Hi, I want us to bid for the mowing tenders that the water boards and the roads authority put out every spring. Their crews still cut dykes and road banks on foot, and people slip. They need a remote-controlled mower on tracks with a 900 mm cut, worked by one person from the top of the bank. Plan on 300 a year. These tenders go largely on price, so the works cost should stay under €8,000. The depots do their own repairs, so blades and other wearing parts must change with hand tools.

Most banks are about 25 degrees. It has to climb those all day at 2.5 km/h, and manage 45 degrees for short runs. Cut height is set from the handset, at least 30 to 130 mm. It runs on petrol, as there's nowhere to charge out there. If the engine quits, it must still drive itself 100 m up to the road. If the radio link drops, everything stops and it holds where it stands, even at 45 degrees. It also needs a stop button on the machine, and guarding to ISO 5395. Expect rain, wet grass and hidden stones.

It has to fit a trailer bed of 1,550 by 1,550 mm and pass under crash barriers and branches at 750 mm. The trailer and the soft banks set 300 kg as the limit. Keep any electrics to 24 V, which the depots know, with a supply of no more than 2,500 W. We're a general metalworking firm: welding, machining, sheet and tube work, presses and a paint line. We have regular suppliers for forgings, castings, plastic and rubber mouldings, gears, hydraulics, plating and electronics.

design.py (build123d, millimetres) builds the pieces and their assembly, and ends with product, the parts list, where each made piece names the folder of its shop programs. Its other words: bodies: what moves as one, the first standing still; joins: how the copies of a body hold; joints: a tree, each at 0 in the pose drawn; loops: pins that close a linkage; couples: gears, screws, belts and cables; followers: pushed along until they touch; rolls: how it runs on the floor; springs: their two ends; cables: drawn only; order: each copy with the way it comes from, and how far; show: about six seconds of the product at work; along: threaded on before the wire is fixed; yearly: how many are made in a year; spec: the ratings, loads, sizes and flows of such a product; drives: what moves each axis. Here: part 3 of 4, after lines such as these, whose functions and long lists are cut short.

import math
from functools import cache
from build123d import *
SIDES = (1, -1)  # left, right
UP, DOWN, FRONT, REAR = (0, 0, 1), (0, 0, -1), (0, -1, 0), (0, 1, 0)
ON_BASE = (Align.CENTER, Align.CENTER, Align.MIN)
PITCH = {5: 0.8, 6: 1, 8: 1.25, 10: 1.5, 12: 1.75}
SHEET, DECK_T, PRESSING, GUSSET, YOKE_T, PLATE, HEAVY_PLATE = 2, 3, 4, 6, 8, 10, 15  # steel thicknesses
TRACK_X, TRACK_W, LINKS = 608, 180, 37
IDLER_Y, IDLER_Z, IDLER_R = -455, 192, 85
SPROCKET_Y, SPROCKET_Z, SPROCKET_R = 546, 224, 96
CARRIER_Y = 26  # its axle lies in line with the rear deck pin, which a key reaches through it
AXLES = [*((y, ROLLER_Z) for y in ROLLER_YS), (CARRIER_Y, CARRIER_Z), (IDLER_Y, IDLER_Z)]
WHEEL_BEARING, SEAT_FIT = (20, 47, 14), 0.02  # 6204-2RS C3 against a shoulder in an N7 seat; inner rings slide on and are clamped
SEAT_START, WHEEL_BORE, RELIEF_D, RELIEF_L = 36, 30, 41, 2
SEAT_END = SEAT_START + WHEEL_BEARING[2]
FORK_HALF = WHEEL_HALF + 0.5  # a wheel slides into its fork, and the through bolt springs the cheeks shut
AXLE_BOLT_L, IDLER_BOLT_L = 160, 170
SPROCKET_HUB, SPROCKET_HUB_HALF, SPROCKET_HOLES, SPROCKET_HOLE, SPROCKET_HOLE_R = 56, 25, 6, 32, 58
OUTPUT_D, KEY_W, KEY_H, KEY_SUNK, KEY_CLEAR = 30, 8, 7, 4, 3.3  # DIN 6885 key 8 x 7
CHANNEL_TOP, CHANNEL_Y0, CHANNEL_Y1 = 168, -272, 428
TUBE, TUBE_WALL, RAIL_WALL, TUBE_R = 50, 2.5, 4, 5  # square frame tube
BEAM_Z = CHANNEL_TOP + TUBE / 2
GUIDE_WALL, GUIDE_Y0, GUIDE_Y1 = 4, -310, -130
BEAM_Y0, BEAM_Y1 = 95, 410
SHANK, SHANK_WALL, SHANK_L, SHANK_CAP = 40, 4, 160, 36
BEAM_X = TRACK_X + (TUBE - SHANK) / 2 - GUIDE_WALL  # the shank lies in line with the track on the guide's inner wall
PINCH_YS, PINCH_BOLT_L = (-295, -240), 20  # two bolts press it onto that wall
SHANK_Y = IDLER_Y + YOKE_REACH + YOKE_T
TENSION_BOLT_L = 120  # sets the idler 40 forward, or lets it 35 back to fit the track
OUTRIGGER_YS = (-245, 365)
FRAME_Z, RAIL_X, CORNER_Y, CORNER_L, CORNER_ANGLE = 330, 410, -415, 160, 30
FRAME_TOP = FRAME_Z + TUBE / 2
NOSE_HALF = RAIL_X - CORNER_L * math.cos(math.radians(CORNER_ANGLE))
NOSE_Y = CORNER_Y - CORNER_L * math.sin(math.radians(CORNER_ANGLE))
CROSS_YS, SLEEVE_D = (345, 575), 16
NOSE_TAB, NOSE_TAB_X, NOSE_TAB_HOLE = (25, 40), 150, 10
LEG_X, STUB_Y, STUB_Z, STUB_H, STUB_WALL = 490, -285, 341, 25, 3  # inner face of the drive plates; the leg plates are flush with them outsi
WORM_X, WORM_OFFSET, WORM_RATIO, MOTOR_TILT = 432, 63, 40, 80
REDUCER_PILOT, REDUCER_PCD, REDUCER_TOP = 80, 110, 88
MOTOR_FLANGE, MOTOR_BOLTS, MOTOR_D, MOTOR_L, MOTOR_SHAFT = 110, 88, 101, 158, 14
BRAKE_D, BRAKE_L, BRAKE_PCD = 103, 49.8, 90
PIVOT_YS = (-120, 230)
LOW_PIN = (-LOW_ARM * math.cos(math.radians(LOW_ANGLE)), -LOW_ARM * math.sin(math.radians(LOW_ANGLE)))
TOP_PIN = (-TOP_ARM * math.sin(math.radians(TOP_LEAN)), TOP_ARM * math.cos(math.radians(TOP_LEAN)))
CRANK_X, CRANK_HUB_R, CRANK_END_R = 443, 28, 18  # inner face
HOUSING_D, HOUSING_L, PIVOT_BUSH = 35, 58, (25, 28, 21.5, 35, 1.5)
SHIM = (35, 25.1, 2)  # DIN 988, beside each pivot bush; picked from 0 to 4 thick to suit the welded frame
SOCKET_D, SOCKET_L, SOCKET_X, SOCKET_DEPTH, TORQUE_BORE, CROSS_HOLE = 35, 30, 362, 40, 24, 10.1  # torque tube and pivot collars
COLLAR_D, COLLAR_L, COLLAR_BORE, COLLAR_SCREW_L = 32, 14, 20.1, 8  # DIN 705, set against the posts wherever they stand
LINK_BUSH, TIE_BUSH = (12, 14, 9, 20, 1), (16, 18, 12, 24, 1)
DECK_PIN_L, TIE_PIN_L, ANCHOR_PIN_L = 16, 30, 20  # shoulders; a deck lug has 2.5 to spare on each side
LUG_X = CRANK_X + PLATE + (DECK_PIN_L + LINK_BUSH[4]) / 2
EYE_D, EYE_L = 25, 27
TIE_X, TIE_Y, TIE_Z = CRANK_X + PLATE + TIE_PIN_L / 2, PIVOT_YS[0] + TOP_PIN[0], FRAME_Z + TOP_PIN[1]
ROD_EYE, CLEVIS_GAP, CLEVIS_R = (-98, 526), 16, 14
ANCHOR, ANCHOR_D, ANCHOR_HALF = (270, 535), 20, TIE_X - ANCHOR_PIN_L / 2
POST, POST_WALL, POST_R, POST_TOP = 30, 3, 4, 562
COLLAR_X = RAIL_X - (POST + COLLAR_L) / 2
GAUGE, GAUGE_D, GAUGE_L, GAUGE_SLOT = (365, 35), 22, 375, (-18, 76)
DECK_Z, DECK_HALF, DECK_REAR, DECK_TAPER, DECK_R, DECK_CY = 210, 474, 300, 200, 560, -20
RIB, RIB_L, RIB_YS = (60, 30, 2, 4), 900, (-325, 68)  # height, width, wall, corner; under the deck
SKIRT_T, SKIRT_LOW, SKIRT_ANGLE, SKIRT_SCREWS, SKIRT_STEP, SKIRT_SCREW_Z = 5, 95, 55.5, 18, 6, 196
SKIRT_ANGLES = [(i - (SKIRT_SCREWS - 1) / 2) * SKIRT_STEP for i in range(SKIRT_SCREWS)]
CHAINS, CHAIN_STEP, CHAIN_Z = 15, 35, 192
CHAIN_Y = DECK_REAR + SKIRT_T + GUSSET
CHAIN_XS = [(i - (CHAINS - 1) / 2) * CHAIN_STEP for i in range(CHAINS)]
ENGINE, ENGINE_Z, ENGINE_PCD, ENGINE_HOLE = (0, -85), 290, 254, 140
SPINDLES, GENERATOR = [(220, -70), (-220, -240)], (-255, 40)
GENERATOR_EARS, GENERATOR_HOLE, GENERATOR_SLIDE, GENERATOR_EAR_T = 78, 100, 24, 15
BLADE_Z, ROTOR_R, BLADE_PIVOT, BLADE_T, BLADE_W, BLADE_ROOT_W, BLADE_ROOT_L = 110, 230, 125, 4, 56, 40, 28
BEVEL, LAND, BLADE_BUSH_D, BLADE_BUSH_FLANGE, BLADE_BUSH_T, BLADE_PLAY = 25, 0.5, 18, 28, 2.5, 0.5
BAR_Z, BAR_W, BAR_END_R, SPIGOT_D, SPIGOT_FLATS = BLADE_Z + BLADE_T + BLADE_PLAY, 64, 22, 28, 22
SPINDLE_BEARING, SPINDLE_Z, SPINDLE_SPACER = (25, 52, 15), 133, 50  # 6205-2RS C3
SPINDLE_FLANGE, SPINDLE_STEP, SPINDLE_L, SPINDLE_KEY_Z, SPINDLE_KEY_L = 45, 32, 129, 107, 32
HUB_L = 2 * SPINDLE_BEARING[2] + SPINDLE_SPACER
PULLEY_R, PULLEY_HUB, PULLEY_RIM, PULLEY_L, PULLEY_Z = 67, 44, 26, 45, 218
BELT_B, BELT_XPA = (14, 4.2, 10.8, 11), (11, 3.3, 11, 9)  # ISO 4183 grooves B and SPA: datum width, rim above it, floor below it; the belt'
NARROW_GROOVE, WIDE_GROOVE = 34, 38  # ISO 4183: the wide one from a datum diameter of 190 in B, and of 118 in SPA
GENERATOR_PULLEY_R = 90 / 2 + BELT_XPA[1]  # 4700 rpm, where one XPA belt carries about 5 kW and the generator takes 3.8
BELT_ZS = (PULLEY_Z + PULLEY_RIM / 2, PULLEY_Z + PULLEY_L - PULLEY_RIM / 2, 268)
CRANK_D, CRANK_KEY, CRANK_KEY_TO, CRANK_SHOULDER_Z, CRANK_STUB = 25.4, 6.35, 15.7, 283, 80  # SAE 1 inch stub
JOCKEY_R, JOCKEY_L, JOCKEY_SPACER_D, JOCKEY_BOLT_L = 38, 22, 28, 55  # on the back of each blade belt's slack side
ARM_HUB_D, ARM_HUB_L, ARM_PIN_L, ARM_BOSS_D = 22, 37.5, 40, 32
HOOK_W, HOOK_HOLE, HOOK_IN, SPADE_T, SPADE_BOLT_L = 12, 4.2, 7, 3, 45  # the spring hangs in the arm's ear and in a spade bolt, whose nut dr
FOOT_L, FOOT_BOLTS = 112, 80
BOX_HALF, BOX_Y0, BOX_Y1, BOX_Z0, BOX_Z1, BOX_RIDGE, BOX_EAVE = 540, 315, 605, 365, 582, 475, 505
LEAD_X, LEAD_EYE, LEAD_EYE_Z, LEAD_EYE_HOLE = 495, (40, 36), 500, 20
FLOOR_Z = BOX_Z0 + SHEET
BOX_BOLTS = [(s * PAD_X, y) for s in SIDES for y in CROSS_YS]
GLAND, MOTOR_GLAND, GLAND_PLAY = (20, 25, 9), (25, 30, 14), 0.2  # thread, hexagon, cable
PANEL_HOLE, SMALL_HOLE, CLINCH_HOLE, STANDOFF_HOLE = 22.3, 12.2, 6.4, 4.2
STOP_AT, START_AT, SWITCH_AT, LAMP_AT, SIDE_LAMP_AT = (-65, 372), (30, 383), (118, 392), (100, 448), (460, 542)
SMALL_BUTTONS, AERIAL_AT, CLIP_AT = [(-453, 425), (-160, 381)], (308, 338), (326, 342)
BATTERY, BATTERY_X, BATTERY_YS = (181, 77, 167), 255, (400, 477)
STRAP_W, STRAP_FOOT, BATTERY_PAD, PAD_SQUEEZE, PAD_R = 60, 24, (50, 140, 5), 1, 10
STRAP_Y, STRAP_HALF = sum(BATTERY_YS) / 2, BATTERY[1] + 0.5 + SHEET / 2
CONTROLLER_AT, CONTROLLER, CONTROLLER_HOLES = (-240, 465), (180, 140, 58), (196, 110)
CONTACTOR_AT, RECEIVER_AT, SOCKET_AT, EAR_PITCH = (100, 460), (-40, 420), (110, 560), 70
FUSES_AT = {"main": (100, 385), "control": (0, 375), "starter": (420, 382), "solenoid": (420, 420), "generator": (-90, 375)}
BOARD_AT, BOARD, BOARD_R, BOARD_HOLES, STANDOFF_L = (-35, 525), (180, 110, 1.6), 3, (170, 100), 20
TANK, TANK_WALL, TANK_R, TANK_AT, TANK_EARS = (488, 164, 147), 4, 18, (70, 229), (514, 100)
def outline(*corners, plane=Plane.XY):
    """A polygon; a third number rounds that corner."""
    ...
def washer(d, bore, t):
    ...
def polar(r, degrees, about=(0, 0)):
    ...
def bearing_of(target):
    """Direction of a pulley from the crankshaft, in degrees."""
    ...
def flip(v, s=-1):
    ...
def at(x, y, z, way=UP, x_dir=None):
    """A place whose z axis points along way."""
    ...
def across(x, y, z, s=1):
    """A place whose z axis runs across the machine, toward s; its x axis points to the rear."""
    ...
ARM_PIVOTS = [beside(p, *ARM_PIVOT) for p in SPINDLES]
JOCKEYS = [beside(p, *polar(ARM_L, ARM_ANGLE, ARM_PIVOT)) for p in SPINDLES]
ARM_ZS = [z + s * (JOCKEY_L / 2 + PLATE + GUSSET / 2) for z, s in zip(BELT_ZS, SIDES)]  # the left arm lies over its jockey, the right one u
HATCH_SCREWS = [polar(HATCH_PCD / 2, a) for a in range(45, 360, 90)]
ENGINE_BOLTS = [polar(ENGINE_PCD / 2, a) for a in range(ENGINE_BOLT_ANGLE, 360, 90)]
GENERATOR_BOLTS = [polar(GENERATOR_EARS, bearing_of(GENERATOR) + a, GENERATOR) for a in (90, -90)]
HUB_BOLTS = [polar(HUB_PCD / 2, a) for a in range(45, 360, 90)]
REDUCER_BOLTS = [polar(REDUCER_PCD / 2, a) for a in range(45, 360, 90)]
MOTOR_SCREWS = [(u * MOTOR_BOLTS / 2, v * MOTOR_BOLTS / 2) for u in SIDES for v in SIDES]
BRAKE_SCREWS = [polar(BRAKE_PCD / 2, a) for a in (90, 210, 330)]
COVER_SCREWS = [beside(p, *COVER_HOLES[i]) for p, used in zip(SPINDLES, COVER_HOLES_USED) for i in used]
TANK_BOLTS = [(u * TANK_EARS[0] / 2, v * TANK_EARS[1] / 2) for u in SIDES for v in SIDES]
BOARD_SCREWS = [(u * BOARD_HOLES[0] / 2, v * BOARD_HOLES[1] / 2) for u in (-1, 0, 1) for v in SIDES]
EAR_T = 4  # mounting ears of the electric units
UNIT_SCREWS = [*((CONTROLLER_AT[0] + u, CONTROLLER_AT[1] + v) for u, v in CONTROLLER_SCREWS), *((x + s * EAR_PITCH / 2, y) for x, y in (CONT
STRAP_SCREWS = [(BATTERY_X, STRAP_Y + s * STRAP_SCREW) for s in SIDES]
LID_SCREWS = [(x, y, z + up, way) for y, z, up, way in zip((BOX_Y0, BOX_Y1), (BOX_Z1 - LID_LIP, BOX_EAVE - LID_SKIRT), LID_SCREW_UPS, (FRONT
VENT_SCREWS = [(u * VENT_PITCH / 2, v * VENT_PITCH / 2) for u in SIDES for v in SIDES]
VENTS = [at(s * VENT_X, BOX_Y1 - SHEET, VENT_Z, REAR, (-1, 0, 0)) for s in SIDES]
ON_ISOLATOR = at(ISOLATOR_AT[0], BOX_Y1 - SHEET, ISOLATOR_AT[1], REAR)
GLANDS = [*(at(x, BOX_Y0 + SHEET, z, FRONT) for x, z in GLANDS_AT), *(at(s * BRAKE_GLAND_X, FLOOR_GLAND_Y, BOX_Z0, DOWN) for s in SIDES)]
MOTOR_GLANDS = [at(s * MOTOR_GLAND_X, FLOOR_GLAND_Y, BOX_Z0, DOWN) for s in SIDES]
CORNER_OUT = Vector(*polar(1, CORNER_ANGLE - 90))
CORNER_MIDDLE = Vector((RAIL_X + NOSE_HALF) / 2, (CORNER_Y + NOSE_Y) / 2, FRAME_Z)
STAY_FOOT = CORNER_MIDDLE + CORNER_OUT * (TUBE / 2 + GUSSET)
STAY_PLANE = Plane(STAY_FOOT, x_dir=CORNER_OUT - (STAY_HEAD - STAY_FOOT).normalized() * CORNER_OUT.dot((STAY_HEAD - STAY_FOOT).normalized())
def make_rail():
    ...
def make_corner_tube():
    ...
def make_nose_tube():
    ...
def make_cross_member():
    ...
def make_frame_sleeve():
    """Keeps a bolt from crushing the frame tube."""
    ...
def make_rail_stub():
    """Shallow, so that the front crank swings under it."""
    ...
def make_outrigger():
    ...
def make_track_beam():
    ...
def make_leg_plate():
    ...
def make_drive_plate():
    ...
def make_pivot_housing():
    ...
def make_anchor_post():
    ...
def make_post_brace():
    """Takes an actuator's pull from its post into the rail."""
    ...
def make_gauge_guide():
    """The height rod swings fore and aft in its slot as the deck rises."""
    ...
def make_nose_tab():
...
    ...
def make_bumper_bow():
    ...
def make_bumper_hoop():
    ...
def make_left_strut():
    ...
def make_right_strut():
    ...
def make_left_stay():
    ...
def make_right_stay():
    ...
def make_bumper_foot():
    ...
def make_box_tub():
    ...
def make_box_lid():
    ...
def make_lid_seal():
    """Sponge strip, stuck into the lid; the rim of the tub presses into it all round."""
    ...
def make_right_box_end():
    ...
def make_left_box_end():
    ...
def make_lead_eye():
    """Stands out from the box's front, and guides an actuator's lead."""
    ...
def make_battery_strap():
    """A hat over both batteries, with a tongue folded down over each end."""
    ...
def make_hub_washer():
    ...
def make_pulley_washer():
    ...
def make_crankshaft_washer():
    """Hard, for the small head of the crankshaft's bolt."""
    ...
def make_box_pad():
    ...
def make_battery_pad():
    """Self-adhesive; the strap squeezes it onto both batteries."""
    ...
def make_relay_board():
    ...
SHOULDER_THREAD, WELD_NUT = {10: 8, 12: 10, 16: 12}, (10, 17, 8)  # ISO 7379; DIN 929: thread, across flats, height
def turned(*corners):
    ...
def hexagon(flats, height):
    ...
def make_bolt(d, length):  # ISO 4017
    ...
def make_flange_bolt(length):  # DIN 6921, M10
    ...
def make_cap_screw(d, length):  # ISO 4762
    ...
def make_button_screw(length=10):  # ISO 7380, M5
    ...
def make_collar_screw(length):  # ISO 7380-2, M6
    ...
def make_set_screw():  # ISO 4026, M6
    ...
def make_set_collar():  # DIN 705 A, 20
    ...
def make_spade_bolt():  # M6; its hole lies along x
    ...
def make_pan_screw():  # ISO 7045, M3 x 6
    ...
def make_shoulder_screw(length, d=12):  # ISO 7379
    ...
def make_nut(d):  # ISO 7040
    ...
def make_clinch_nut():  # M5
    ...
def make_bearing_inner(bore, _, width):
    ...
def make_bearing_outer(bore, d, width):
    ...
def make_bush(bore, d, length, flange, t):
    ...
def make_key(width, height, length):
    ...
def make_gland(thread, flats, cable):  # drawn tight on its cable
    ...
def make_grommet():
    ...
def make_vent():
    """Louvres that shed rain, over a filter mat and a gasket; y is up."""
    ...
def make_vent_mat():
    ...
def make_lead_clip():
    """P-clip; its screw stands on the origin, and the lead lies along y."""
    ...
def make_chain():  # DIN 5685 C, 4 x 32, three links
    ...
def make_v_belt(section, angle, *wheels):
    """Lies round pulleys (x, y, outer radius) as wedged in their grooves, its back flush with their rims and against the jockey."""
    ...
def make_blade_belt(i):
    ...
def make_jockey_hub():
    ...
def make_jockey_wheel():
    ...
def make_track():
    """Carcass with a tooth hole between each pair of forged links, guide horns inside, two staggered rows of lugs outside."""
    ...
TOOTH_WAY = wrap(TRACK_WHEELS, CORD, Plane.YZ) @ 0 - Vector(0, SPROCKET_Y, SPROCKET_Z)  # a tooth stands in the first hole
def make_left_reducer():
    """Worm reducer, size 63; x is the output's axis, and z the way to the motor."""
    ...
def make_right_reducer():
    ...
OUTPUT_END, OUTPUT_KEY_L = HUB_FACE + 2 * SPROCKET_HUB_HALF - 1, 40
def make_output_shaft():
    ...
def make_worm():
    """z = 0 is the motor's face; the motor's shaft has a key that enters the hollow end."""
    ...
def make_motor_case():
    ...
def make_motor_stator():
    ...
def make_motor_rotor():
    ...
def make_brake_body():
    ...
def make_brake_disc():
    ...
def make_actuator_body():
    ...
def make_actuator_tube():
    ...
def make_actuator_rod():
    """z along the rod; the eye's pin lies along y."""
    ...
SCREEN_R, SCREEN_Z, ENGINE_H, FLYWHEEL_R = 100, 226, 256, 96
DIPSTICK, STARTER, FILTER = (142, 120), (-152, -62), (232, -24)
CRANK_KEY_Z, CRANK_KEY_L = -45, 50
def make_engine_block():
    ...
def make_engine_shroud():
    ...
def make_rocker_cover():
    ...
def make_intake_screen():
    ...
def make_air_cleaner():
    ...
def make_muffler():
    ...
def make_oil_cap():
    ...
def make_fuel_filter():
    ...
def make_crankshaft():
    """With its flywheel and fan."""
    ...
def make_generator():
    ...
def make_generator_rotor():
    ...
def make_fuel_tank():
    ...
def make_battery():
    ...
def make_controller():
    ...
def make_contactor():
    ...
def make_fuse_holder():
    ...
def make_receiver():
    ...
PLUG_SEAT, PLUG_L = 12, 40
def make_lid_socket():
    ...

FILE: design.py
def make_lid_plug(grow=0.0):
    """One corner is cut off as its key."""
    w, h = 22 + grow, 9 + grow
    with BuildPart() as plug:
        extrude(outline((-w, -h), (w, -h), (w, h - 5), (w - 5, h), (-w, h)), PLUG_L)
    return plug.part


def panel_unit(d, depth, *front):
    """A threaded barrel behind the panel's face, z = 0, and these corners in front of it."""
    return turned((0, -depth), (d / 2 - 1, -depth), (d / 2 - 1, -16), (d / 2, -16), (d / 2, 0), *front, (0, front[-1][1]))


def make_stop_button():
    return panel_unit(22, 47, (14.7, 0), (14.7, 11, 1.2), (9, 11), (9, 16))


def make_stop_head():
    return turned((0, 16), (15, 16, 1), (15, 26), (13, 31), (8, 34), (0, 35))


def make_start_button():
    return panel_unit(22, 42, (15, 0), (15, 11, 1.5), (11, 11), (11, 15, 1))


def make_main_switch():
    return panel_unit(22, 37, (21, 0), (21, 7, 2), (16, 7), (16, 5))


def make_isolator():
    with BuildPart() as switch:
        add(panel_unit(22, 45, (22, 0), (22, 12, 2), (8, 12), (8, 22)))
        with Locations((0, 0, 22)):
            Box(46, 10, 18, align=ON_BASE)
    return switch.part


def make_signal_lamp():
    return panel_unit(22, 42, (15, 0), (15, 2), (14, 2), (14, 7, 3))


def make_small_button():
    return panel_unit(12, 24, (9, 0), (9, 3, 1), (5, 3), (5, 6, 1))


def make_aerial():
    return panel_unit(12, 20, (9, 0), (9, 8, 1), (7, 8), (7, 30, 2))


def make_thin_nut(d, flats, height):
    with BuildPart() as nut:
        add(hexagon(flats, height))
        Hole(d / 2)
    return nut.part


# ---------------------------------------------------------------- places

def along(start, end, x_dir):
    return Location(Plane(start, x_dir=x_dir, z_dir=Vector(end) - Vector(start)))


def actuator_frame(s):
    """x runs from the anchor to the rod's eye, and z inboard."""
    return Location(Plane((s * TIE_X, *ANCHOR), x_dir=(0, ROD_EYE[0] - ANCHOR[0], ROD_EYE[1] - ANCHOR[1]), z_dir=(-s, 0, 0)))


def output_frame(s, x):
    """z runs outboard along the reducer's shaft, and x to its key."""
    return at(s * x, SPROCKET_Y, SPROCKET_Z, (s, 0, 0), TOOTH_WAY)


def corner_frame(s, out, u=0):
    """On the slanted front tube: z points outward, x along the tube."""
    way = flip(CORNER_OUT, s)
    return at(*flip(CORNER_MIDDLE, s) + way * out, tuple(way)) * Pos(u, 0, 0)


def turned_to(point, z, way):
    return Location((*point, z), (0, 0, way))


OVER = Rot(180, 0, 0)
WHEELS = [(s * TRACK_X, y, z) for s in SIDES for y, z in AXLES]  # a side: four rollers, the carrier roller, the idler
WHEEL_ENDS = [(x, y, z, e) for x, y, z in WHEELS for e in SIDES]
CHEEKS = [(x, y, z, math.copysign(1, x), FORK_HALF + (YOKE_T if y == IDLER_Y else PRESSING)) for x, y, z in WHEELS]  # with the way outboard, and half the fork's width
PIVOTS = [(s, y) for s in SIDES for y in PIVOT_YS]  # left front, left rear, right front, right rear
LOW_PINS = [(s, y + LOW_PIN[0], FRAME_Z + LOW_PIN[1]) for s, y in PIVOTS]
TOP_PINS = [(s, y + TOP_PIN[0], TIE_Z) for s, y in PIVOTS]
CROSS_PINS, COLLARS = [(s * SOCKET_X, y, FRAME_Z) for s, y in PIVOTS], [(s * COLLAR_X, *ANCHOR) for s in SIDES]
CLEVIS_HALF, CLEVIS_PIN_L = CLEVIS_GAP / 2 + PRESSING, 25
ARM_HUBS = [Pos(*p, DECK_Z + PLATE + LINK_BUSH[4] + ARM_HUB_L / 2) for p in ARM_PIVOTS]
GAUGES = [(s * GAUGE[0], GAUGE[1]) for s in SIDES]
SKIRT_HOLES = [at(*polar(DECK_R, a - 90, (0, DECK_CY)), SKIRT_SCREW_Z, (*polar(1, a - 90), 0), UP) for a in SKIRT_ANGLES]
ON_OUTLET = at(0, DECK_REAR, CHAIN_Z, REAR, (-1, 0, 0))
REDUCERS = [Pos(s * WORM_X, SPROCKET_Y, SPROCKET_Z) * Rot(MOTOR_TILT, 0, 0) for s in SIDES]
MOTORS = [reducer * Pos(0, -WORM_OFFSET, REDUCER_TOP) for reducer in REDUCERS]
ROTORS = [turned_to(p, 0, way) for p, way in zip(SPINDLES, (0, 90))]
BLADES = [rotor * Rot(0, 0, a) * Pos(BLADE_PIVOT, 0, BLADE_Z) for rotor in ROTORS for a in (0, 180)]
# The bolts in the ends of keyed shafts carry no torque.
HUB_ENDS = [*(output_frame(s, TRACK_X + SPROCKET_HUB_HALF) for s in SIDES), *(rotor * Pos(0, 0, BAR_Z) * OVER for rotor in ROTORS)]  # sprockets, blade bars
CRANK_END = Pos(*ENGINE, DRIVE_Z) * OVER
SPINDLE_BEARINGS = [Pos(*p, SPINDLE_Z + z) for p in SPINDLES for z in (0, HUB_L - SPINDLE_BEARING[2])]
ON_ENGINE, ON_GENERATOR = Pos(*ENGINE, ENGINE_Z), turned_to(GENERATOR, ENGINE_Z, bearing_of(GENERATOR))
KEYED = Location(Plane((0, 0, 0), x_dir=UP, z_dir=(1, 0, 0)))
PANEL_UNITS = [*(Pos(*p, BOX_Z1) for p in (STOP_AT, START_AT, SWITCH_AT, LAMP_AT)), across(BOX_HALF, *SIDE_LAMP_AT)]
SMALL_UNITS = [Pos(*p, BOX_Z1) for p in (*SMALL_BUTTONS, AERIAL_AT)]
BOARD_Z, UNDER_LID = BOX_Z0 + STANDOFF_L, Pos(*CLIP_AT, BOX_Z1 - SHEET) * OVER

if __name__ == "__main__":
    rail, corner_tube, cross_member, rail_stub, outrigger = make_rail(), make_corner_tube(), make_cross_member(), make_rail_stub(), make_outrigger()
    leg_plate, drive_plate, pivot_housing, anchor_post, post_brace = make_leg_plate(), make_drive_plate(), make_pivot_housing(), make_anchor_post(), make_post_brace()
    channel, track_beam, carrier_bracket, idler_guide, tension_plate = make_roller_channel(), make_track_beam(), make_carrier_bracket(), make_idler_guide(), make_tension_plate()
    yoke, yoke_shank, shank_cap, roller, idler, axle, axle_sleeve = make_idler_yoke(), make_yoke_shank(), make_shank_cap(), make_roller(), make_idler(), make_axle(), make_axle_sleeve()
    wheel_inner, wheel_outer, axle_bolt, idler_bolt = make_bearing_inner(*WHEEL_BEARING), make_bearing_outer(*WHEEL_BEARING), make_flange_bolt(AXLE_BOLT_L), make_flange_bolt(IDLER_BOLT_L)
    track, sprocket, output_shaft, output_key, worm = make_track(), make_sprocket(), make_output_shaft(), make_key(KEY_W, KEY_H, OUTPUT_KEY_L), make_worm()
    motor_case, stator, rotor, brake_body, brake_disc = make_motor_case(), make_motor_stator(), make_motor_rotor(), make_brake_body(), make_brake_disc()
    crank, pivot_shaft, collar, tie_bar, tie_eye, clevis_lug = make_bell_crank(), make_pivot_shaft(), make_set_collar(), make_tie_bar(), make_tie_eye(), make_clevis_lug()
    pivot_bush, link_bush, tie_bush, shim, set_screw = make_bush(*PIVOT_BUSH), make_bush(*LINK_BUSH), make_bush(*TIE_BUSH), washer(*SHIM), make_set_screw()
    deck_pin, tie_pin, anchor_pin, arm_pin = make_shoulder_screw(DECK_PIN_L), make_shoulder_screw(TIE_PIN_L, TIE_BUSH[0]), make_shoulder_screw(ANCHOR_PIN_L, 16), make_shoulder_screw(ARM_PIN_L)
    gauge_guide, rod_foot, height_rod, rod_bolt, weld_nut, tie_nut = make_gauge_guide(), make_rod_foot(), make_height_rod(), make_flange_bolt(20), make_thin_nut(*WELD_NUT), make_thin_nut(12, 18, 6)
    actuator_body, actuator_tube, actuator_rod, clevis_pin = make_actuator_body(), make_actuator_tube(), make_actuator_rod(), make_shoulder_screw(CLEVIS_PIN_L, 10)
    pivot_collar, jam_nut, slotted_lug, deck_rib, jockey_spacer = make_pivot_collar(), make_thin_nut(10, 16, 5), make_slotted_lug(), make_deck_rib(), make_jockey_spacer()
    button_screw, skirt_screw, chain_screw, gland_nut, fuse_holder = make_button_screw(), make_collar_screw(16), make_collar_screw(30), make_thin_nut(GLAND[0], 26, 6), make_fuse_holder()
    deck_lug, spindle_housing, spindle, spindle_pulley = make_deck_lug(), make_spindle_housing(), make_spindle(), make_spindle_pulley()
    spindle_inner, spindle_outer, spindle_key = make_bearing_inner(*SPINDLE_BEARING), make_bearing_outer(*SPINDLE_BEARING), make_key(KEY_W, KEY_H, SPINDLE_KEY_L)
    bearing_spacer, pulley_spacer, blade_bar, blade, blade_bush = make_bearing_spacer(), make_pulley_spacer(), make_blade_bar(), make_blade(), make_blade_bush()
    jockey_hub, jockey_wheel, belt_cover, chain, bumper_foot = make_jockey_hub(), make_jockey_wheel(), make_belt_cover(), make_chain(), make_bumper_foot()
    jockey_arm, arm_hub, arm_boss, jockey_spring, spade_bolt = make_jockey_arm(), make_arm_hub(), make_arm_boss(), make_jockey_spring(), make_spade_bolt()
    gland, motor_gland, motor_gland_nut, vent, lead_eye = make_gland(*GLAND), make_gland(*MOTOR_GLAND), make_thin_nut(MOTOR_GLAND[0], 32, 6), make_vent(), make_lead_eye()
    box_pad, clinch_nut, standoff, pan_screw = make_box_pad(), make_clinch_nut(), washer(STANDOFF_HOLE, 3, STANDOFF_L), make_pan_screw()
    battery, signal_lamp, small_button, panel_nut, small_nut = make_battery(), make_signal_lamp(), make_small_button(), make_thin_nut(22, 27, 3), make_thin_nut(12, 15, 3)
    washer_8, washer_10 = washer(16, 8.4, 1.6), washer(30, 10.5, 2.5)
    hub_washer, pulley_washer, frame_sleeve = make_hub_washer(), make_pulley_washer(), make_frame_sleeve()
    corner_ends = [((s * NOSE_HALF, NOSE_Y, FRAME_Z), (s * RAIL_X, CORNER_Y, FRAME_Z)) for s in SIDES]
    assembly = Compound(children=[
        *[at(s * RAIL_X, CORNER_Y, FRAME_Z, REAR, (s, 0, 0)) * rail for s in SIDES],  # Rail
        *[along(a, b, flip(CORNER_OUT, s)) * corner_tube for s, (a, b) in zip(SIDES, corner_ends)],  # Corner tube
        at(-NOSE_HALF, NOSE_Y, FRAME_Z, (1, 0, 0), FRONT) * make_nose_tube(),  # Nose tube-1
        *[across(-LEG_X, y, FRAME_Z) * cross_member for y in CROSS_YS],  # Cross member
        *[place * frame_sleeve for place in (*(corner_frame(s, -TUBE / 2, e * FOOT_BOLTS / 2) for s in SIDES for e in SIDES), *(Pos(*p, FRAME_TOP - TUBE) for p in BOX_BOLTS))],  # Frame sleeve
        *[across(s * (RAIL_X + TUBE / 2), STUB_Y, STUB_Z, s) * rail_stub for s in SIDES],  # Rail stub
        *[across(s * (LEG_X + PLATE - HEAVY_PLATE / 2), 0, 0) * leg_plate for s in SIDES],  # Leg plate
        *[across(s * (LEG_X + PLATE / 2), 0, 0) * drive_plate for s in SIDES],  # Drive plate
        *[across(s * (LEG_X + PLATE), y, BEAM_Z, s) * outrigger for s in SIDES for y in OUTRIGGER_YS],  # Outrigger
        *[across(s * RAIL_X, y, FRAME_Z) * pivot_housing for s, y in PIVOTS],  # Pivot housing
        *[Pos(s * RAIL_X, ANCHOR[0], FRAME_TOP) * anchor_post for s in SIDES],  # Anchor post
        *[across(s * RAIL_X, ANCHOR[0] - POST / 2, FRAME_TOP) * post_brace for s in SIDES],  # Post brace
        *[at(*p, FRAME_TOP + PRESSING / 2, (0, 0, s), (s, 0, 0)) * Pos(0, 0, -PRESSING / 2) * gauge_guide for s, p in zip(SIDES, GAUGES)],  # Gauge guide
        at(NOSE_TAB_X, NOSE_Y, FRAME_TOP, FRONT) * make_nose_tab(),  # Nose tab-1
        Pos(*TANK_AT, FRAME_TOP) * make_tank_tray(),  # Tank tray-1
        Pos(0, CROSS_YS[0] + TUBE / 2, FRAME_Z) * make_stone_guard(),  # Stone guard-1
        *[Pos(s * TRACK_X, 0, 0) * channel for s in SIDES],  # Roller channel
        *[at(s * BEAM_X, BEAM_Y0, BEAM_Z, REAR) * track_beam for s in SIDES],  # Track beam
        *[Pos(s * TRACK_X, CARRIER_Y, CHANNEL_TOP) * carrier_bracket for s in SIDES],  # Carrier bracket
        *[at(s * BEAM_X, GUIDE_Y0, BEAM_Z, REAR, (s, 0, 0)) * idler_guide for s in SIDES],  # Idler guide
        *[across(s * (BEAM_X + TUBE / 2), y, BEAM_Z, s) * weld_nut for s in SIDES for y in PINCH_YS],  # Weld nut
        *[across(s * (TRACK_X + SHANK / 2 + PINCH_BOLT_L), y, BEAM_Z, s) * make_bolt(10, PINCH_BOLT_L) for s in SIDES for y in PINCH_YS],  # Pinch bolt
        *[at(s * BEAM_X, GUIDE_Y1, BEAM_Z, REAR, (-1, 0, 0)) * tension_plate for s in SIDES],  # Tension plate
        *[Pos(s * TRACK_X, IDLER_Y, IDLER_Z) * yoke for s in SIDES],  # Idler yoke
        *[at(s * TRACK_X, SHANK_Y, IDLER_Z, REAR) * yoke_shank for s in SIDES],  # Yoke shank
        *[at(s * TRACK_X, SHANK_Y + SHANK_L, IDLER_Z, REAR) * shank_cap for s in SIDES],  # Shank cap
        *[at(s * BEAM_X, SHANK_Y + SHANK_L + GUSSET + TENSION_BOLT_L, IDLER_Z, REAR) * make_bolt(12, TENSION_BOLT_L) for s in SIDES],  # Tension bolt
        *[at(s * BEAM_X, GUIDE_Y1 + HEAVY_PLATE, IDLER_Z, REAR) * make_nut(12) for s in SIDES],  # Tension nut
        *[across(x, y, z) * roller for x, y, z in WHEELS if y != IDLER_Y],  # Roller
        *[across(s * TRACK_X, IDLER_Y, IDLER_Z) * idler for s in SIDES],  # Idler
        *[across(*wheel) * axle for wheel in WHEELS],  # Axle
        *[across(x + e * SEAT_START, y, z, e) * wheel_inner for x, y, z, e in WHEEL_ENDS],  # Wheel bearing inner
        *[across(x + e * SEAT_START, y, z, e) * wheel_outer for x, y, z, e in WHEEL_ENDS],  # Wheel bearing outer
        *[across(x + e * SEAT_END, y, z, e) * axle_sleeve for x, y, z, e in WHEEL_ENDS],  # Axle sleeve

        *[across(x + s * half, y, z, s) * axle_bolt for x, y, z, s, half in CHEEKS if y != IDLER_Y],  # Axle bolt
        *[across(x + s * half, y, z, s) * idler_bolt for x, y, z, s, half in CHEEKS if y == IDLER_Y],  # Idler bolt
        *[across(x - s * half, y, z, -s) * make_nut(10) for x, y, z, s, half in CHEEKS],  # Axle nut
        *[Pos(s * TRACK_X, 0, 0) * track for s in SIDES],  # Track
        REDUCERS[0] * make_left_reducer(),  # Left reducer-1
        REDUCERS[1] * make_right_reducer(),  # Right reducer-1
        *[reducer * across(s * (LEG_X + PLATE - WORM_X), y, z, s) * make_bolt(10, 30) for s, reducer in zip(SIDES, REDUCERS) for y, z in REDUCER_BOLTS],  # Reducer bolt
        *[output_frame(s, WORM_X) * output_shaft for s in SIDES],  # Output shaft
        *[output_frame(s, TRACK_X) * Pos(OUTPUT_D / 2 - KEY_SUNK, 0, 0) * KEYED * output_key for s in SIDES],  # Sprocket key
        *[output_frame(s, TRACK_X) * sprocket for s in SIDES],  # Sprocket
        *[place * hub_washer for place in HUB_ENDS],  # Hub washer
        *[place * Pos(0, 0, GUSSET) * make_bolt(12, 25) for place in HUB_ENDS],  # Hub bolt
        *[motor * worm for motor in MOTORS],  # Worm
        *[motor * motor_case for motor in MOTORS],  # Motor case
        *[motor * stator for motor in MOTORS],  # Motor stator
        *[motor * rotor for motor in MOTORS],  # Motor rotor
        *[motor * Pos(x, y, 12) * make_cap_screw(8, 25) for motor in MOTORS for x, y in MOTOR_SCREWS],  # Motor screw
        *[motor * Pos(0, 0, MOTOR_L) * brake_body for motor in MOTORS],  # Brake body
        *[motor * Pos(0, 0, MOTOR_L) * brake_disc for motor in MOTORS],  # Brake disc
        *[motor * Pos(x, y, MOTOR_L + BRAKE_L) * make_cap_screw(5, 60) for motor in MOTORS for x, y in BRAKE_SCREWS],  # Brake screw
        *[across(s * (RAIL_X + e * HOUSING_L / 2), y, FRAME_Z, s * e) * pivot_bush for s, y in PIVOTS for e in SIDES],  # Pivot bush
        *[across(s * x, y, FRAME_Z, s) * shim for s, y in PIVOTS for x in (CRANK_X - SHIM[2], SOCKET_X + SOCKET_L / 2)],  # Shim ring
        *[across(s * CRANK_X, y, FRAME_Z, s) * pivot_shaft for s, y in PIVOTS],  # Pivot shaft
        *[across(s * (CRANK_X + PLATE / 2), y, FRAME_Z) * crank for s, y in PIVOTS],  # Bell crank
        *[across(s * (CRANK_X + PLATE), y, FRAME_Z, s) * washer_10 for s, y in PIVOTS],  # Crank washer
        *[across(s * (CRANK_X + PLATE + 2.5), y, FRAME_Z, s) * make_bolt(10, 25) for s, y in PIVOTS],  # Crank bolt
        *[across(*pin) * pivot_collar for pin in CROSS_PINS[::2]],  # Pivot collar
        across(0, PIVOT_YS[1], FRAME_Z) * make_torque_tube(),  # Torque tube-1
        *[Pos(x, y, z + SOCKET_D / 2) * make_bolt(10, 50) for x, y, z in CROSS_PINS],  # Cross bolt
        *[Pos(x, y, z - SOCKET_D / 2) * OVER * make_nut(10) for x, y, z in CROSS_PINS],  # Cross nut
        *[at(s * TIE_X, TIE_Y, TIE_Z, REAR) * tie_bar for s in SIDES],  # Tie bar
        *[across(s * TIE_X, y, z) * tie_eye for s, y, z in TOP_PINS],  # Tie eye
        *[across(s * TIE_X + e * (CLEVIS_GAP + PRESSING) / 2, *ROD_EYE) * clevis_lug for s in SIDES for e in SIDES],  # Clevis lug
        *[across(s * TIE_X + e * EYE_L / 2, y, z, e) * tie_bush for s, y, z in TOP_PINS for e in SIDES],  # Tie bush
        *[across(s * (CRANK_X + PLATE), y, z, s) * tie_pin for s, y, z in TOP_PINS],  # Tie pin
        *[across(s * CRANK_X, y, z, -s) * tie_nut for s, y, z in TOP_PINS],  # Tie nut
        across(0, *ANCHOR) * make_anchor_rod(),  # Anchor rod-1
        *[across(*pin) * collar for pin in COLLARS],  # Collar
        *[Pos(x, y, z + ANCHOR_D / 2 + COLLAR_SCREW_L) * set_screw for x, y, z in COLLARS],  # Collar screw
        *[across(s * ANCHOR_HALF, *ANCHOR, s) * anchor_pin for s in SIDES],  # Anchor pin
        *[actuator_frame(s) * actuator_body for s in SIDES],  # Actuator body
        *[actuator_frame(s) * across(0, 0, 0) * actuator_tube for s in SIDES],  # Actuator tube
        *[actuator_frame(s) * across(0, 0, 0) * actuator_rod for s in SIDES],  # Actuator rod
        *[across(s * (TIE_X + CLEVIS_HALF - CLEVIS_PIN_L), *ROD_EYE, s) * clevis_pin for s in SIDES],  # Clevis pin
        *[across(s * (TIE_X + CLEVIS_HALF - CLEVIS_PIN_L), *ROD_EYE, -s) * make_nut(8) for s in SIDES],  # Clevis nut
        Pos(0, 0, DECK_Z) * make_deck_shell(),  # Deck shell-1
        Pos(0, DECK_CY, DECK_Z) * make_deck_wall(),  # Deck wall-1
        *[at(0, y, DECK_Z - DECK_T - RIB[0] / 2, (1, 0, 0), UP) * deck_rib for y in RIB_YS],  # Deck rib
        Pos(0, DECK_CY, DECK_Z) * make_skirt(),  # Skirt-1
        *[place * Pos(0, 0, SKIRT_T) * skirt_screw for place in SKIRT_HOLES],  # Skirt screw
        *[place * Pos(0, 0, -DECK_T) * OVER * make_nut(6) for place in SKIRT_HOLES],  # Skirt nut
        ON_OUTLET * make_rear_flap(),  # Rear flap-1
        ON_OUTLET * Pos(0, 0, SKIRT_T) * make_flap_strip(),  # Flap strip-1
        *[Pos(x, CHAIN_Y + 2, CHAIN_Z + 3.5) * chain for x in CHAIN_XS],  # Guard chain
        *[at(x, CHAIN_Y + 4, CHAIN_Z, REAR) * chain_screw for x in CHAIN_XS],  # Chain screw
        *[at(x, DECK_REAR - DECK_T, CHAIN_Z, FRONT) * make_nut(6) for x in CHAIN_XS],  # Chain nut
        *[across(s * LUG_X, y, z) * slotted_lug for s, y, z in LOW_PINS[::2]],  # Slotted lug
        *[across(s * LUG_X, y, z) * deck_lug for s, y, z in LOW_PINS[1::2]],  # Deck lug
        *[across(s * (LUG_X - PLATE / 2), y, z, -s) * link_bush for s, y, z in LOW_PINS[1::2]],  # Deck bush
        *[across(s * (CRANK_X + PLATE), y, z, s) * deck_pin for s, y, z in LOW_PINS],  # Deck pin
        *[across(s * CRANK_X, y, z, -s) * jam_nut for s, y, z in LOW_PINS],  # Deck nut
        *[Pos(*p, DECK_Z) * rod_foot for p in GAUGES],  # Rod foot
        *[Pos(*p, DECK_Z + PLATE + GAUGE_L / 2) * height_rod for p in GAUGES],  # Height rod
        *[Pos(*p, DECK_Z + PLATE + GAUGE_L) * washer_10 for p in GAUGES],  # Rod washer
        *[Pos(*p, DECK_Z + PLATE + GAUGE_L + 2.5) * rod_bolt for p in GAUGES],  # Rod bolt
        *[Pos(*p, DECK_Z - DECK_T) * OVER * make_bolt(10, 30) for p in GAUGES],  # Foot bolt
        Pos(0, 0, ENGINE_Z) * make_engine_plate(),  # Engine plate-1
        Pos(0, 0, DECK_Z) * make_left_belt_wall(),  # Left belt wall-1
        Pos(0, 0, DECK_Z) * make_generator_wall(),  # Generator wall-1
        Pos(0, 0, DECK_Z) * make_right_belt_wall(),  # Right belt wall-1
        ON_ENGINE * make_engine_block(),  # Engine block-1
        ON_ENGINE * make_engine_shroud(),  # Engine shroud-1
        ON_ENGINE * Pos(0, 0, SCREEN_Z) * make_intake_screen(),  # Intake screen-1
        ON_ENGINE * make_air_cleaner(),  # Air cleaner-1
        ON_ENGINE * make_rocker_cover(),  # Rocker cover-1
        ON_ENGINE * make_muffler(),  # Muffler-1
        ON_ENGINE * Pos(*DIPSTICK, 196) * make_oil_cap(),  # Oil cap-1
        ON_ENGINE * Pos(*FILTER, 36) * make_fuel_filter(),  # Fuel filter-1
        ON_ENGINE * make_crankshaft(),  # Crankshaft-1
        *[ON_ENGINE * Pos(x, y, -GUSSET) * OVER * make_cap_screw(8, 20) for x, y in ENGINE_BOLTS],  # Engine bolt
        ON_ENGINE * Pos(CRANK_D / 2 - CRANK_KEY / 2 - 0.4, 0, CRANK_KEY_Z) * KEYED * make_key(CRANK_KEY, CRANK_KEY, CRANK_KEY_L),  # Crankshaft key-1
        Pos(*ENGINE, DRIVE_Z) * make_engine_pulley(),  # Engine pulley-1
        CRANK_END * make_crankshaft_washer(),  # Crankshaft washer-1
        CRANK_END * Pos(0, 0, GUSSET) * make_bolt(11.11, 32),  # Crankshaft bolt-1
        ON_GENERATOR * make_generator(),  # Generator-1
        ON_GENERATOR * make_generator_rotor(),  # Generator rotor-1
        *[Pos(*p, ENGINE_Z - GUSSET) * OVER * washer_8 for p in GENERATOR_BOLTS],  # Generator washer
        *[Pos(*p, ENGINE_Z + GENERATOR_EAR_T) * make_bolt(8, 35) for p in GENERATOR_BOLTS],  # Generator bolt
        *[Pos(*p, ENGINE_Z - GUSSET - 1.6) * OVER * make_nut(8) for p in GENERATOR_BOLTS],  # Generator nut
        Pos(0, 0, BELT_ZS[0]) * make_blade_belt(0),  # Left belt-1
        Pos(0, 0, BELT_ZS[1]) * make_blade_belt(1),  # Right belt-1
        Pos(0, 0, BELT_ZS[2]) * make_v_belt(BELT_XPA, WIDE_GROOVE, (*ENGINE, PULLEY_R), (*GENERATOR, GENERATOR_PULLEY_R)),  # Generator belt-1
        *[Pos(*p, DECK_Z) * arm_boss for p in ARM_PIVOTS],  # Arm boss
        *[Pos(*p, DECK_Z + PLATE) * arm_pin for p in ARM_PIVOTS],  # Arm pin
        *[place * arm_hub for place in ARM_HUBS],  # Arm hub
        *[place * at(0, 0, e * ARM_HUB_L / 2, (0, 0, e)) * link_bush for place in ARM_HUBS for e in SIDES],  # Arm bush
        *[turned_to(p, z, bearing_of(q)) * jockey_arm for p, z, q in zip(ARM_PIVOTS, ARM_ZS, SPINDLES)],  # Jockey arm
        *[spring_frame(i) * jockey_spring for i in range(len(SPINDLES))],  # Jockey spring
        *[spring_frame(i) * Pos(0, 0, -HOOK_IN) * spade_bolt for i in range(len(SPINDLES))],  # Spade bolt
        *[spring_frame(i) * Pos(0, 0, -HOOK_IN - DECK_T) * OVER * make_nut(6) for i in range(len(SPINDLES))],  # Spade nut
        *[at(*p, z + s * JOCKEY_L / 2, (0, 0, s)) * jockey_spacer for p, z, s in zip(JOCKEYS, BELT_ZS, SIDES)],  # Jockey spacer
        *[Pos(*p, z) * jockey_hub for p, z in zip(JOCKEYS, BELT_ZS)],  # Jockey hub
        *[Pos(*p, z) * jockey_wheel for p, z in zip(JOCKEYS, BELT_ZS)],  # Jockey wheel
        *[Pos(*p, min(z - JOCKEY_L / 2, arm - GUSSET / 2)) * OVER * make_bolt(12, JOCKEY_BOLT_L) for p, z, arm in zip(JOCKEYS, BELT_ZS, ARM_ZS)],  # Jockey bolt
        *[Pos(*p, max(z + JOCKEY_L / 2, arm + GUSSET / 2)) * make_nut(12) for p, z, arm in zip(JOCKEYS, BELT_ZS, ARM_ZS)],  # Jockey nut
        Pos(*ENGINE, DECK_Z - DECK_T - SHEET) * make_belt_hatch(),  # Belt hatch-1
        *[Pos(*ENGINE, DECK_Z) * Pos(*p) * clinch_nut for p in HATCH_SCREWS],  # Hatch nut
        *[Pos(*ENGINE, DECK_Z - DECK_T - SHEET) * Pos(*p) * OVER * button_screw for p in HATCH_SCREWS],  # Hatch screw
        *[Pos(*p, SPINDLE_Z) * spindle_housing for p in SPINDLES],  # Spindle housing
        *[Pos(*p, DECK_Z) * Pos(*q) * make_bolt(8, 16) for p in SPINDLES for q in HUB_BOLTS],  # Housing bolt
        *[place * spindle_inner for place in SPINDLE_BEARINGS],  # Spindle bearing inner
        *[place * spindle_outer for place in SPINDLE_BEARINGS],  # Spindle bearing outer
        *[place * Pos(0, 0, SPINDLE_Z) * spindle for place in ROTORS],  # Spindle
        *[place * Pos(0, 0, SPINDLE_Z + SPINDLE_BEARING[2]) * bearing_spacer for place in ROTORS],  # Bearing spacer
        *[place * Pos(0, 0, SPINDLE_Z + HUB_L) * pulley_spacer for place in ROTORS],  # Pulley spacer
        *[place * Pos(SPINDLE_BEARING[0] / 2 - KEY_SUNK, 0, SPINDLE_Z + SPINDLE_KEY_Z) * KEYED * spindle_key for place in ROTORS],  # Spindle key
        ROTORS[0] * Pos(0, 0, PULLEY_Z) * spindle_pulley,  # Spindle pulley-1
        ROTORS[1] * Pos(0, 0, PULLEY_Z + PULLEY_L) * OVER * spindle_pulley,  # Spindle pulley-2
        *[place * Pos(0, 0, PULLEY_Z + PULLEY_L) * pulley_washer for place in ROTORS],  # Pulley washer
        *[place * Pos(0, 0, PULLEY_Z + PULLEY_L + GUSSET) * make_bolt(10, 25) for place in ROTORS],  # Pulley bolt
        *[place * Pos(0, 0, BAR_Z) * blade_bar for place in ROTORS],  # Blade bar
        *[place * blade for place in BLADES],  # Blade
        *[place * blade_bush for place in BLADES],  # Blade bush
        *[place * Pos(0, 0, -BLADE_BUSH_T) * OVER * make_bolt(10, 30) for place in BLADES],  # Blade bolt
        *[place * Pos(0, 0, BAR_Z + PLATE - BLADE_Z) * make_nut(10) for place in BLADES],  # Blade nut
        *[turned_to(p, ENGINE_Z, bearing_of(p)) * belt_cover for p in SPINDLES],  # Belt cover
        *[Pos(*p, ENGINE_Z + SHEET) * button_screw for p in COVER_SCREWS],  # Cover screw
        Pos(*TANK_AT, FRAME_TOP + DECK_T) * make_fuel_tank(),  # Fuel tank-1
        *[Pos(*TANK_AT, FRAME_TOP + DECK_T + 8) * Pos(*p) * washer_8 for p in TANK_BOLTS],  # Tank washer
        *[Pos(*TANK_AT, FRAME_TOP + DECK_T + 9.6) * Pos(*p) * make_bolt(8, 25) for p in TANK_BOLTS],  # Tank bolt
        *[Pos(*TANK_AT, FRAME_TOP) * Pos(*p) * OVER * make_nut(8) for p in TANK_BOLTS],  # Tank nut
        Pos() * make_bumper_bar(),  # Bumper bar-1
        Pos() * make_bumper_bow(),  # Bumper bow-1
        Pos() * make_bumper_hoop(),  # Bumper hoop-1
        Pos() * make_left_strut(),  # Left strut-1
        Pos() * make_right_strut(),  # Right strut-1
        STAY_PLANE.location * make_left_stay(),  # Left stay-1
        Plane(flip(STAY_FOOT), x_dir=flip(STAY_PLANE.x_dir), z_dir=flip(STAY_PLANE.z_dir)).location * make_right_stay(),  # Right stay-1
        *[corner_frame(s, TUBE / 2) * bumper_foot for s in SIDES],  # Bumper foot
        *[corner_frame(s, TUBE / 2 + GUSSET, e * FOOT_BOLTS / 2) * make_bolt(10, 70) for s in SIDES for e in SIDES],  # Bumper bolt
        *[corner_frame(s, -TUBE / 2, e * FOOT_BOLTS / 2) * OVER * make_nut(10) for s in SIDES for e in SIDES],  # Bumper nut
        *[Pos(*p, FRAME_TOP) * box_pad for p in BOX_BOLTS],  # Box pad
        Pos() * make_box_tub(),  # Box tub-1
        across(BOX_HALF - SHEET / 2, 0, 0) * make_left_box_end(),  # Left box end-1
        across(SHEET / 2 - BOX_HALF, 0, 0) * make_right_box_end(),  # Right box end-1
        *[Pos(s * LEAD_X, BOX_Y0 + SHEET, LEAD_EYE_Z) * lead_eye for s in SIDES],  # Lead eye
        *[Pos(s * LEAD_X, BOX_Y0 + SHEET - LEAD_EYE[0] / 2, LEAD_EYE_Z - DECK_T / 2) * make_grommet() for s in SIDES],  # Grommet
        Pos() * make_box_lid(),  # Box lid-1
        Pos() * make_lid_seal(),  # Lid seal-1
        *[Pos(*p, FLOOR_Z) * make_bolt(10, 80) for p in BOX_BOLTS],  # Box bolt
        *[Pos(*p, FRAME_TOP - TUBE) * OVER * make_nut(10) for p in BOX_BOLTS],  # Box nut
        *[place * vent for place in VENTS],  # Vent
        *[place * make_vent_mat() for place in VENTS],  # Vent mat
        *[place * Pos(*p, -SHEET) * OVER * clinch_nut for place in VENTS for p in VENT_SCREWS],  # Vent nut
        *[place * Pos(*p, EAR_T) * button_screw for place in VENTS for p in VENT_SCREWS],  # Vent screw
        *[place * motor_gland for place in MOTOR_GLANDS],  # Motor gland
        *[place * Pos(0, 0, -SHEET) * OVER * motor_gland_nut for place in MOTOR_GLANDS],  # Motor gland nut
        *[place * gland for place in GLANDS],  # Cable gland
        *[place * Pos(0, 0, -SHEET) * OVER * gland_nut for place in GLANDS],  # Gland nut
        *[at(x, y, z, way) * Pos(0, 0, -2 * SHEET) * OVER * clinch_nut for x, y, z, way in LID_SCREWS],  # Lid nut
        *[at(x, y, z, way) * button_screw for x, y, z, way in LID_SCREWS],  # Lid screw
        *[Pos(*p, BOX_Z0) * OVER * clinch_nut for p in (*UNIT_SCREWS, *STRAP_SCREWS)],  # Floor nut
        *[Pos(*p, FLOOR_Z + EAR_T) * make_cap_screw(5, 10) for p in UNIT_SCREWS],  # Unit screw
        *[Pos(*p, FLOOR_Z + SHEET) * make_cap_screw(5, 10) for p in STRAP_SCREWS],  # Strap screw
        *[turned_to((BATTERY_X, y), FLOOR_Z, way) * battery for y, way in zip(BATTERY_YS, (0, 180))],  # Battery
        Pos(BATTERY_X, STRAP_Y, FLOOR_Z + BATTERY[2] - PAD_SQUEEZE) * make_battery_pad(),  # Battery pad-1
        Pos(BATTERY_X, STRAP_Y, FLOOR_Z) * make_battery_strap(),  # Battery strap-1
        Pos(*CONTROLLER_AT, FLOOR_Z) * make_controller(),  # Motor controller-1
        Pos(*CONTACTOR_AT, FLOOR_Z) * make_contactor(),  # Contactor-1
        Pos(*FUSES_AT["main"], FLOOR_Z) * fuse_holder,  # Main fuse-1
        Pos(*FUSES_AT["control"], FLOOR_Z) * fuse_holder,  # Control fuse-1
        Pos(*FUSES_AT["starter"], FLOOR_Z) * fuse_holder,  # Starter fuse-1
        Pos(*FUSES_AT["solenoid"], FLOOR_Z) * fuse_holder,  # Solenoid fuse-1
        Pos(*FUSES_AT["generator"], FLOOR_Z) * fuse_holder,  # Generator fuse-1
        ON_ISOLATOR * make_isolator(),  # Isolator-1
        Pos(*SOCKET_AT, FLOOR_Z) * make_lid_socket(),  # Lid socket-1
        Pos(*SOCKET_AT, FLOOR_Z + PLUG_SEAT) * make_lid_plug(),  # Lid plug-1
        Pos(*RECEIVER_AT, FLOOR_Z) * make_receiver(),  # Receiver-1
        *[Pos(*BOARD_AT, BOX_Z0) * Pos(*p) * standoff for p in BOARD_SCREWS],  # Standoff
        Pos(*BOARD_AT, BOARD_Z) * make_relay_board(),  # Relay board-1
        *[Pos(*BOARD_AT, BOARD_Z + BOARD[2]) * Pos(*p) * pan_screw for p in BOARD_SCREWS],  # Board screw
        PANEL_UNITS[0] * make_stop_button(),  # Stop button-1
        PANEL_UNITS[0] * make_stop_head(),  # Stop head-1
        PANEL_UNITS[1] * make_start_button(),  # Start button-1
        PANEL_UNITS[2] * make_main_switch(),  # Main switch-1
        *[place * signal_lamp for place in PANEL_UNITS[3:]],  # Signal lamp
        *[place * Pos(0, 0, -SHEET) * OVER * panel_nut for place in (*PANEL_UNITS, ON_ISOLATOR)],  # Panel nut
        *[place * small_button for place in SMALL_UNITS[:2]],  # Small button
        SMALL_UNITS[2] * make_aerial(),  # Aerial-1
        *[place * Pos(0, 0, -SHEET) * OVER * small_nut for place in SMALL_UNITS],  # Small nut
        UNDER_LID * make_lead_clip(),  # Lead clip-1
        Pos(*CLIP_AT, BOX_Z1) * make_button_screw(12),  # Clip screw-1
        UNDER_LID * Pos(0, 0, SHEET) * make_nut(5),  # Clip nut-1
    ])


# ---------------------------------------------------------------- the product

def n(name, *numbers):
    return [f"{name}-{i}" for i in numbers]


def every(name, count):
    return n(name, *range(1, count + 1))


def made(material, finish, *names):
    return {name: {"folder": name.lower().replace(" ", "_"), "material": material, "finish": finish} for name in names}


def standard(size, *names):
    return {name: {"bought": size} for name in names}


def unit(what, material, finish, grams, *threads):
    return {"bought": what, "material": material, "finish": finish, "grams": grams, **({"threads": list(threads)} if threads else {})}


def thread(d, start, end, male=False, pitch=None):
    return {"male": male, "d": d, "pitch": pitch or PITCH[d], "from": list(start), "to": list(end)}


STEEL, BLACK, GREY = "mild steel S235", "#1e1f21 paint", "#3a3c40 paint"
ENGINE_UNIT = "petrol engine, four-stroke single-cylinder motor 452 cc, 9.5 kW, vertical shaft 25.4 mm, electric start 12 V, charging stator, oil and fuel pumps"
REDUCER_UNIT = "worm gearbox reducer size 63, 40 to 1, 145 N m rated, 290 N m peak, output flange, shaft 30 mm"
MOTOR_UNIT = "brushless motor 24 V 1000 W, 3000 rpm, 3.2 N m, frame 110, finned case, IP65"
BRAKE_UNIT = "spring-applied holding brake 8 N m, 24 V 25 W, sealed, IP65, for a 14 mm shaft"
ACTUATOR_UNIT = "electric linear actuator 24 V 72 W, 2500 N, holds 5000 N, 5 mm/s, self-locking, stroke 78 between its limit switches"
GENERATOR_UNIT = "generator 28 V 2500 W with regulator and SPA pulley of 90 mm"
JOCKEY_UNIT = "flat idler pulley 76 x 22 with sealed ball bearing, bore 12"
STOP_UNIT = "emergency stop switch 22 mm, low 30 mm mushroom, twist release, 2 NC, 24 V 5 A"
VENT_UNIT = "louvred filter vent 84 x 84 with mat and gasket, IP54"
LID_CONNECTOR = "connector pair, 16 poles of 20 A, keyed and latched, socket on a foot"
WASHER_10 = unit("large or penny washer ISO7093 M10, 30 x 2.5, zinc steel", "mild steel", "zinc steel", 12)
SMALL_BUSH = unit("flanged plain bush 12 x 14 x 9, flange 20, plastic", "filled pa6 with solid lubricant", "dark grey plastic", 1)
BARREL, SMALL_BARREL = (thread(d, (0, 0, -16), (0, 0, 0), True, 1.5) for d in (22, 12))


def shoulder_screw(length, d=12):
    size, tail, grams = {10: (8, 13, 15 + 0.6 * length), 12: (10, 16, 22 + 0.9 * length), 16: (12, 18, 48 + 1.6 * length)}[d]
    return unit(f"shoulder screw {d} x {length}, M{size}, ISO 7379, 12.9", "alloy steel 12.9", "zinc steel", round(grams), thread(size, (0, 0, 0), (0, 0, -tail), True))


def flange_bolt(length):
    return unit(f"hex flange bolt M10 x {length}, class 8.8, zinc plated, DIN 6921", "steel, class 8.8", "zinc steel", round(16 + 0.6 * length), thread(10, (0, 0, min(-3, 32 - length)), (0, 0, -length), True))


def collar_screw(length):
    return unit(f"button head screw with collar M6 x {length}, ISO 7380-2, A2", "stainless steel 304", "stainless steel", round(2 + 0.2 * length), thread(6, (0, 0, 0), (0, 0, -length), True))


def gland_and_nut(d, cables, flats, grams):
    return (unit(f"nylon cable gland M{d}x1.5 with sealing ring, for cable {cables}", "pa6", "black plastic", grams, thread(d, (0, 0, 0), (0, 0, -9), True, 1.5)),
            unit(f"nylon lock nut M{d}x1.5, hexagon {flats}, 6 thick", "pa6", "black plastic", 2, thread(d, (0, 0, 0), (0, 0, 6), pitch=1.5)))


def reducer(s):
    face = s * (LEG_X - WORM_X)
    return unit(REDUCER_UNIT, "aluminium", BLACK, 3400, *[thread(10, (face, y, z), (face - s * 24, y, z)) for y, z in REDUCER_BOLTS],
                *[thread(8, (x, y - WORM_OFFSET, REDUCER_TOP), (x, y - WORM_OFFSET, REDUCER_TOP - 14)) for x, y in MOTOR_SCREWS])


def v_belt(section, length, grams):
    return unit(f"aramid-cord mower V-belt {section}, inside length {length}", "rubber", "black rubber", grams)


pieces = {
    **made(STEEL, BLACK, "Corner tube", "Nose tube", "Cross member", "Frame sleeve", "Drive plate", "Outrigger", "Pivot housing", "Anchor post", "Post brace", "Gauge guide", "Nose tab", "Tank tray", "Stone guard",
           "Roller channel", "Track beam", "Carrier bracket", "Idler guide", "Tension plate", "Idler yoke", "Yoke shank", "Shank cap", "Tie bar", "Tie eye", "Clevis lug",
           "Jockey arm", "Arm hub", "Belt cover", "Belt hatch", "Flap strip", "Box pad", "Box tub", "Left box end", "Right box end", "Lead eye", "Box lid", "Battery strap"),
    **made(STEEL, GREY, "Deck shell", "Deck wall", "Deck rib", "Deck lug", "Slotted lug", "Rod foot", "Engine plate", "Left belt wall", "Generator wall", "Right belt wall", "Arm boss", "Bumper foot"),
    **made(STEEL, "zinc steel", "Axle sleeve", "Pivot collar", "Bearing spacer", "Pulley spacer", "Jockey spacer", "Hub washer", "Pulley washer"),
    **made("structural steel S355", BLACK, "Rail", "Rail stub", "Leg plate", "Torque tube", "Bell crank", "Blade bar"),
    **made("structural steel S355", GREY, "Bumper bar", "Bumper bow", "Bumper hoop", "Left strut", "Right strut", "Left stay", "Right stay"),
    **made("steel C45", "zinc steel", "Axle", "Anchor rod", "Spindle", "Blade bush"),
    **made("alloy steel 42CrMo4", "zinc steel", "Pivot shaft"),  # from bar sold quenched and tempered
    **made("aluminium 6061-T6", "aluminium", "Roller"),
    **made("ductile iron", BLACK, "Idler", "Sprocket"),
    **made("cast iron", "blackened steel", "Engine pulley", "Spindle pulley"),
    **made("aluminium 6061-T6", "aluminium", "Spindle housing", "Height rod"),
    **made("wear steel 450 HB", BLACK, "Blade"), **made("wear steel 450 HB", "blackened steel", "Crankshaft washer"),
    **made("spring steel", "zinc steel", "Jockey spring"),
    **made("rubber EPDM", "black rubber", "Skirt", "Rear flap", "Battery pad"),
    **made("FR4", "green", "Relay board"),
    **{f"{name} bearing {ring}": unit(f"sealed ball bearing {size}", "bearing steel 100Cr6", "bright steel", grams)
       for name, size, masses in (("Wheel", "6204-2RS C3, 20 x 47 x 14", (30, 76)), ("Spindle", "6205-2RS C3, 25 x 52 x 15", (40, 88))) for ring, grams in zip(("inner", "outer"), masses)},
    **standard("ISO4017 M8x16", "Housing bolt"), **standard("ISO4017 M8x25", "Tank bolt"), **standard("ISO4017 M8x35", "Generator bolt"),
    **standard("ISO4017 M10x20", "Pinch bolt"), **standard("ISO4017 M10x80", "Box bolt"), **standard("ISO4017 M10x25", "Crank bolt", "Pulley bolt"),
    **standard("ISO4017 M10x30", "Reducer bolt", "Blade bolt", "Foot bolt"), **standard("ISO4017 M10x50", "Cross bolt"), **standard("ISO4017 M10x70", "Bumper bolt"),
    **standard("ISO4017 M12x25", "Hub bolt"), **standard("ISO4017 M12x55", "Jockey bolt"), **standard("ISO4017 M12x120", "Tension bolt"), **standard("ISO4026 M6x8", "Collar screw"),
    **standard("ISO4762 M8x20", "Engine bolt"), **standard("ISO4762 M8x25", "Motor screw"), **standard("ISO4762 M5x60", "Brake screw"), **standard("ISO4762 M5x10", "Unit screw", "Strap screw"),
    **standard("ISO7380 M5x10", "Lid screw", "Cover screw", "Hatch screw", "Vent screw"), **standard("ISO7380 M5x12", "Clip screw"), **standard("ISO7045 M3x6", "Board screw"), **standard("ISO7040 M5", "Clip nut"),
    **standard("ISO7040 M6", "Skirt nut", "Chain nut", "Spade nut"), **standard("ISO7040 M8", "Generator nut", "Clevis nut", "Tank nut"), **standard("ISO7040 M10", "Axle nut", "Box nut", "Cross nut", "Blade nut", "Bumper nut"),
    **standard("ISO7040 M12", "Jockey nut", "Tension nut"), **standard("ISO4035 M10", "Deck nut"), **standard("ISO4035 M12", "Tie nut"), **standard("ISO7089 M8", "Generator washer", "Tank washer"),
    **standard("CLINCH M5", "Lid nut", "Floor nut", "Vent nut", "Hatch nut"), **standard("STANDOFF M3x20", "Standoff"),
    "Skirt screw": collar_screw(16), "Chain screw": collar_screw(30),
    "Axle bolt": flange_bolt(AXLE_BOLT_L), "Idler bolt": flange_bolt(IDLER_BOLT_L), "Rod bolt": flange_bolt(20),
    **dict.fromkeys(("Crank washer", "Rod washer"), WASHER_10),
    "Weld nut": unit("hexagon weld nut M10, DIN 929", "mild steel", BLACK, 10, thread(10, (0, 0, 0), (0, 0, WELD_NUT[2]))),
    "Spade bolt": unit("spade bolt M6 x 45, flat 12 x 3 with a 4.2 hole, zinc plated", "steel", "zinc steel", 12, thread(6, (0, 0, 0), (0, 0, -SPADE_BOLT_L), True)),
    "Shim ring": unit("shim ring 25 x 35 x 2, steel, DIN 988", "steel", "bright steel", 7),

    "Collar": unit("set collar 20 x 32 x 14 for an M6 set screw, DIN 705 A, zinc plated", "steel", "zinc steel", 52, thread(6, (0, COLLAR_D / 2, 0), (0, COLLAR_BORE / 2, 0))),
    **dict.fromkeys(("Arm bush", "Deck bush"), SMALL_BUSH),
    "Tie bush": unit("flanged plain bush 16 x 18 x 12, flange 24, plastic", "filled pa6 with solid lubricant", "dark grey plastic", 1),
    "Pivot bush": unit("flanged plain bush 25 x 28 x 21.5, flange 35, plastic", "filled pa6 with solid lubricant", "dark grey plastic", 5),
    "Deck pin": shoulder_screw(DECK_PIN_L), "Arm pin": shoulder_screw(ARM_PIN_L), "Clevis pin": shoulder_screw(CLEVIS_PIN_L, 10),
    "Anchor pin": shoulder_screw(ANCHOR_PIN_L, 16), "Tie pin": shoulder_screw(TIE_PIN_L, TIE_BUSH[0]),
    "Sprocket key": unit("parallel key DIN6885 A 8 x 7 x 40, steel C45", "steel C45", "bright steel", 17),
    "Spindle key": unit("parallel key DIN6885 A 8 x 7 x 32, steel C45", "steel C45", "bright steel", 13),
    "Crankshaft key": unit("parallel key 6.35 x 6.35 x 50, round ends", "steel C45", "bright steel", 15),
    "Crankshaft bolt": unit("hexagon bolt 7/16-20 UNF x 1 1/4, grade 8", "steel", "zinc steel", 36, thread(11.11, (0, 0, 0), (0, 0, -32), True, 1.27)),
    "Guard chain": unit("link chain DIN5685-C 4 x 32, 3 links, 100 kg, zinc-plated", "mild steel", "zinc steel", 25),
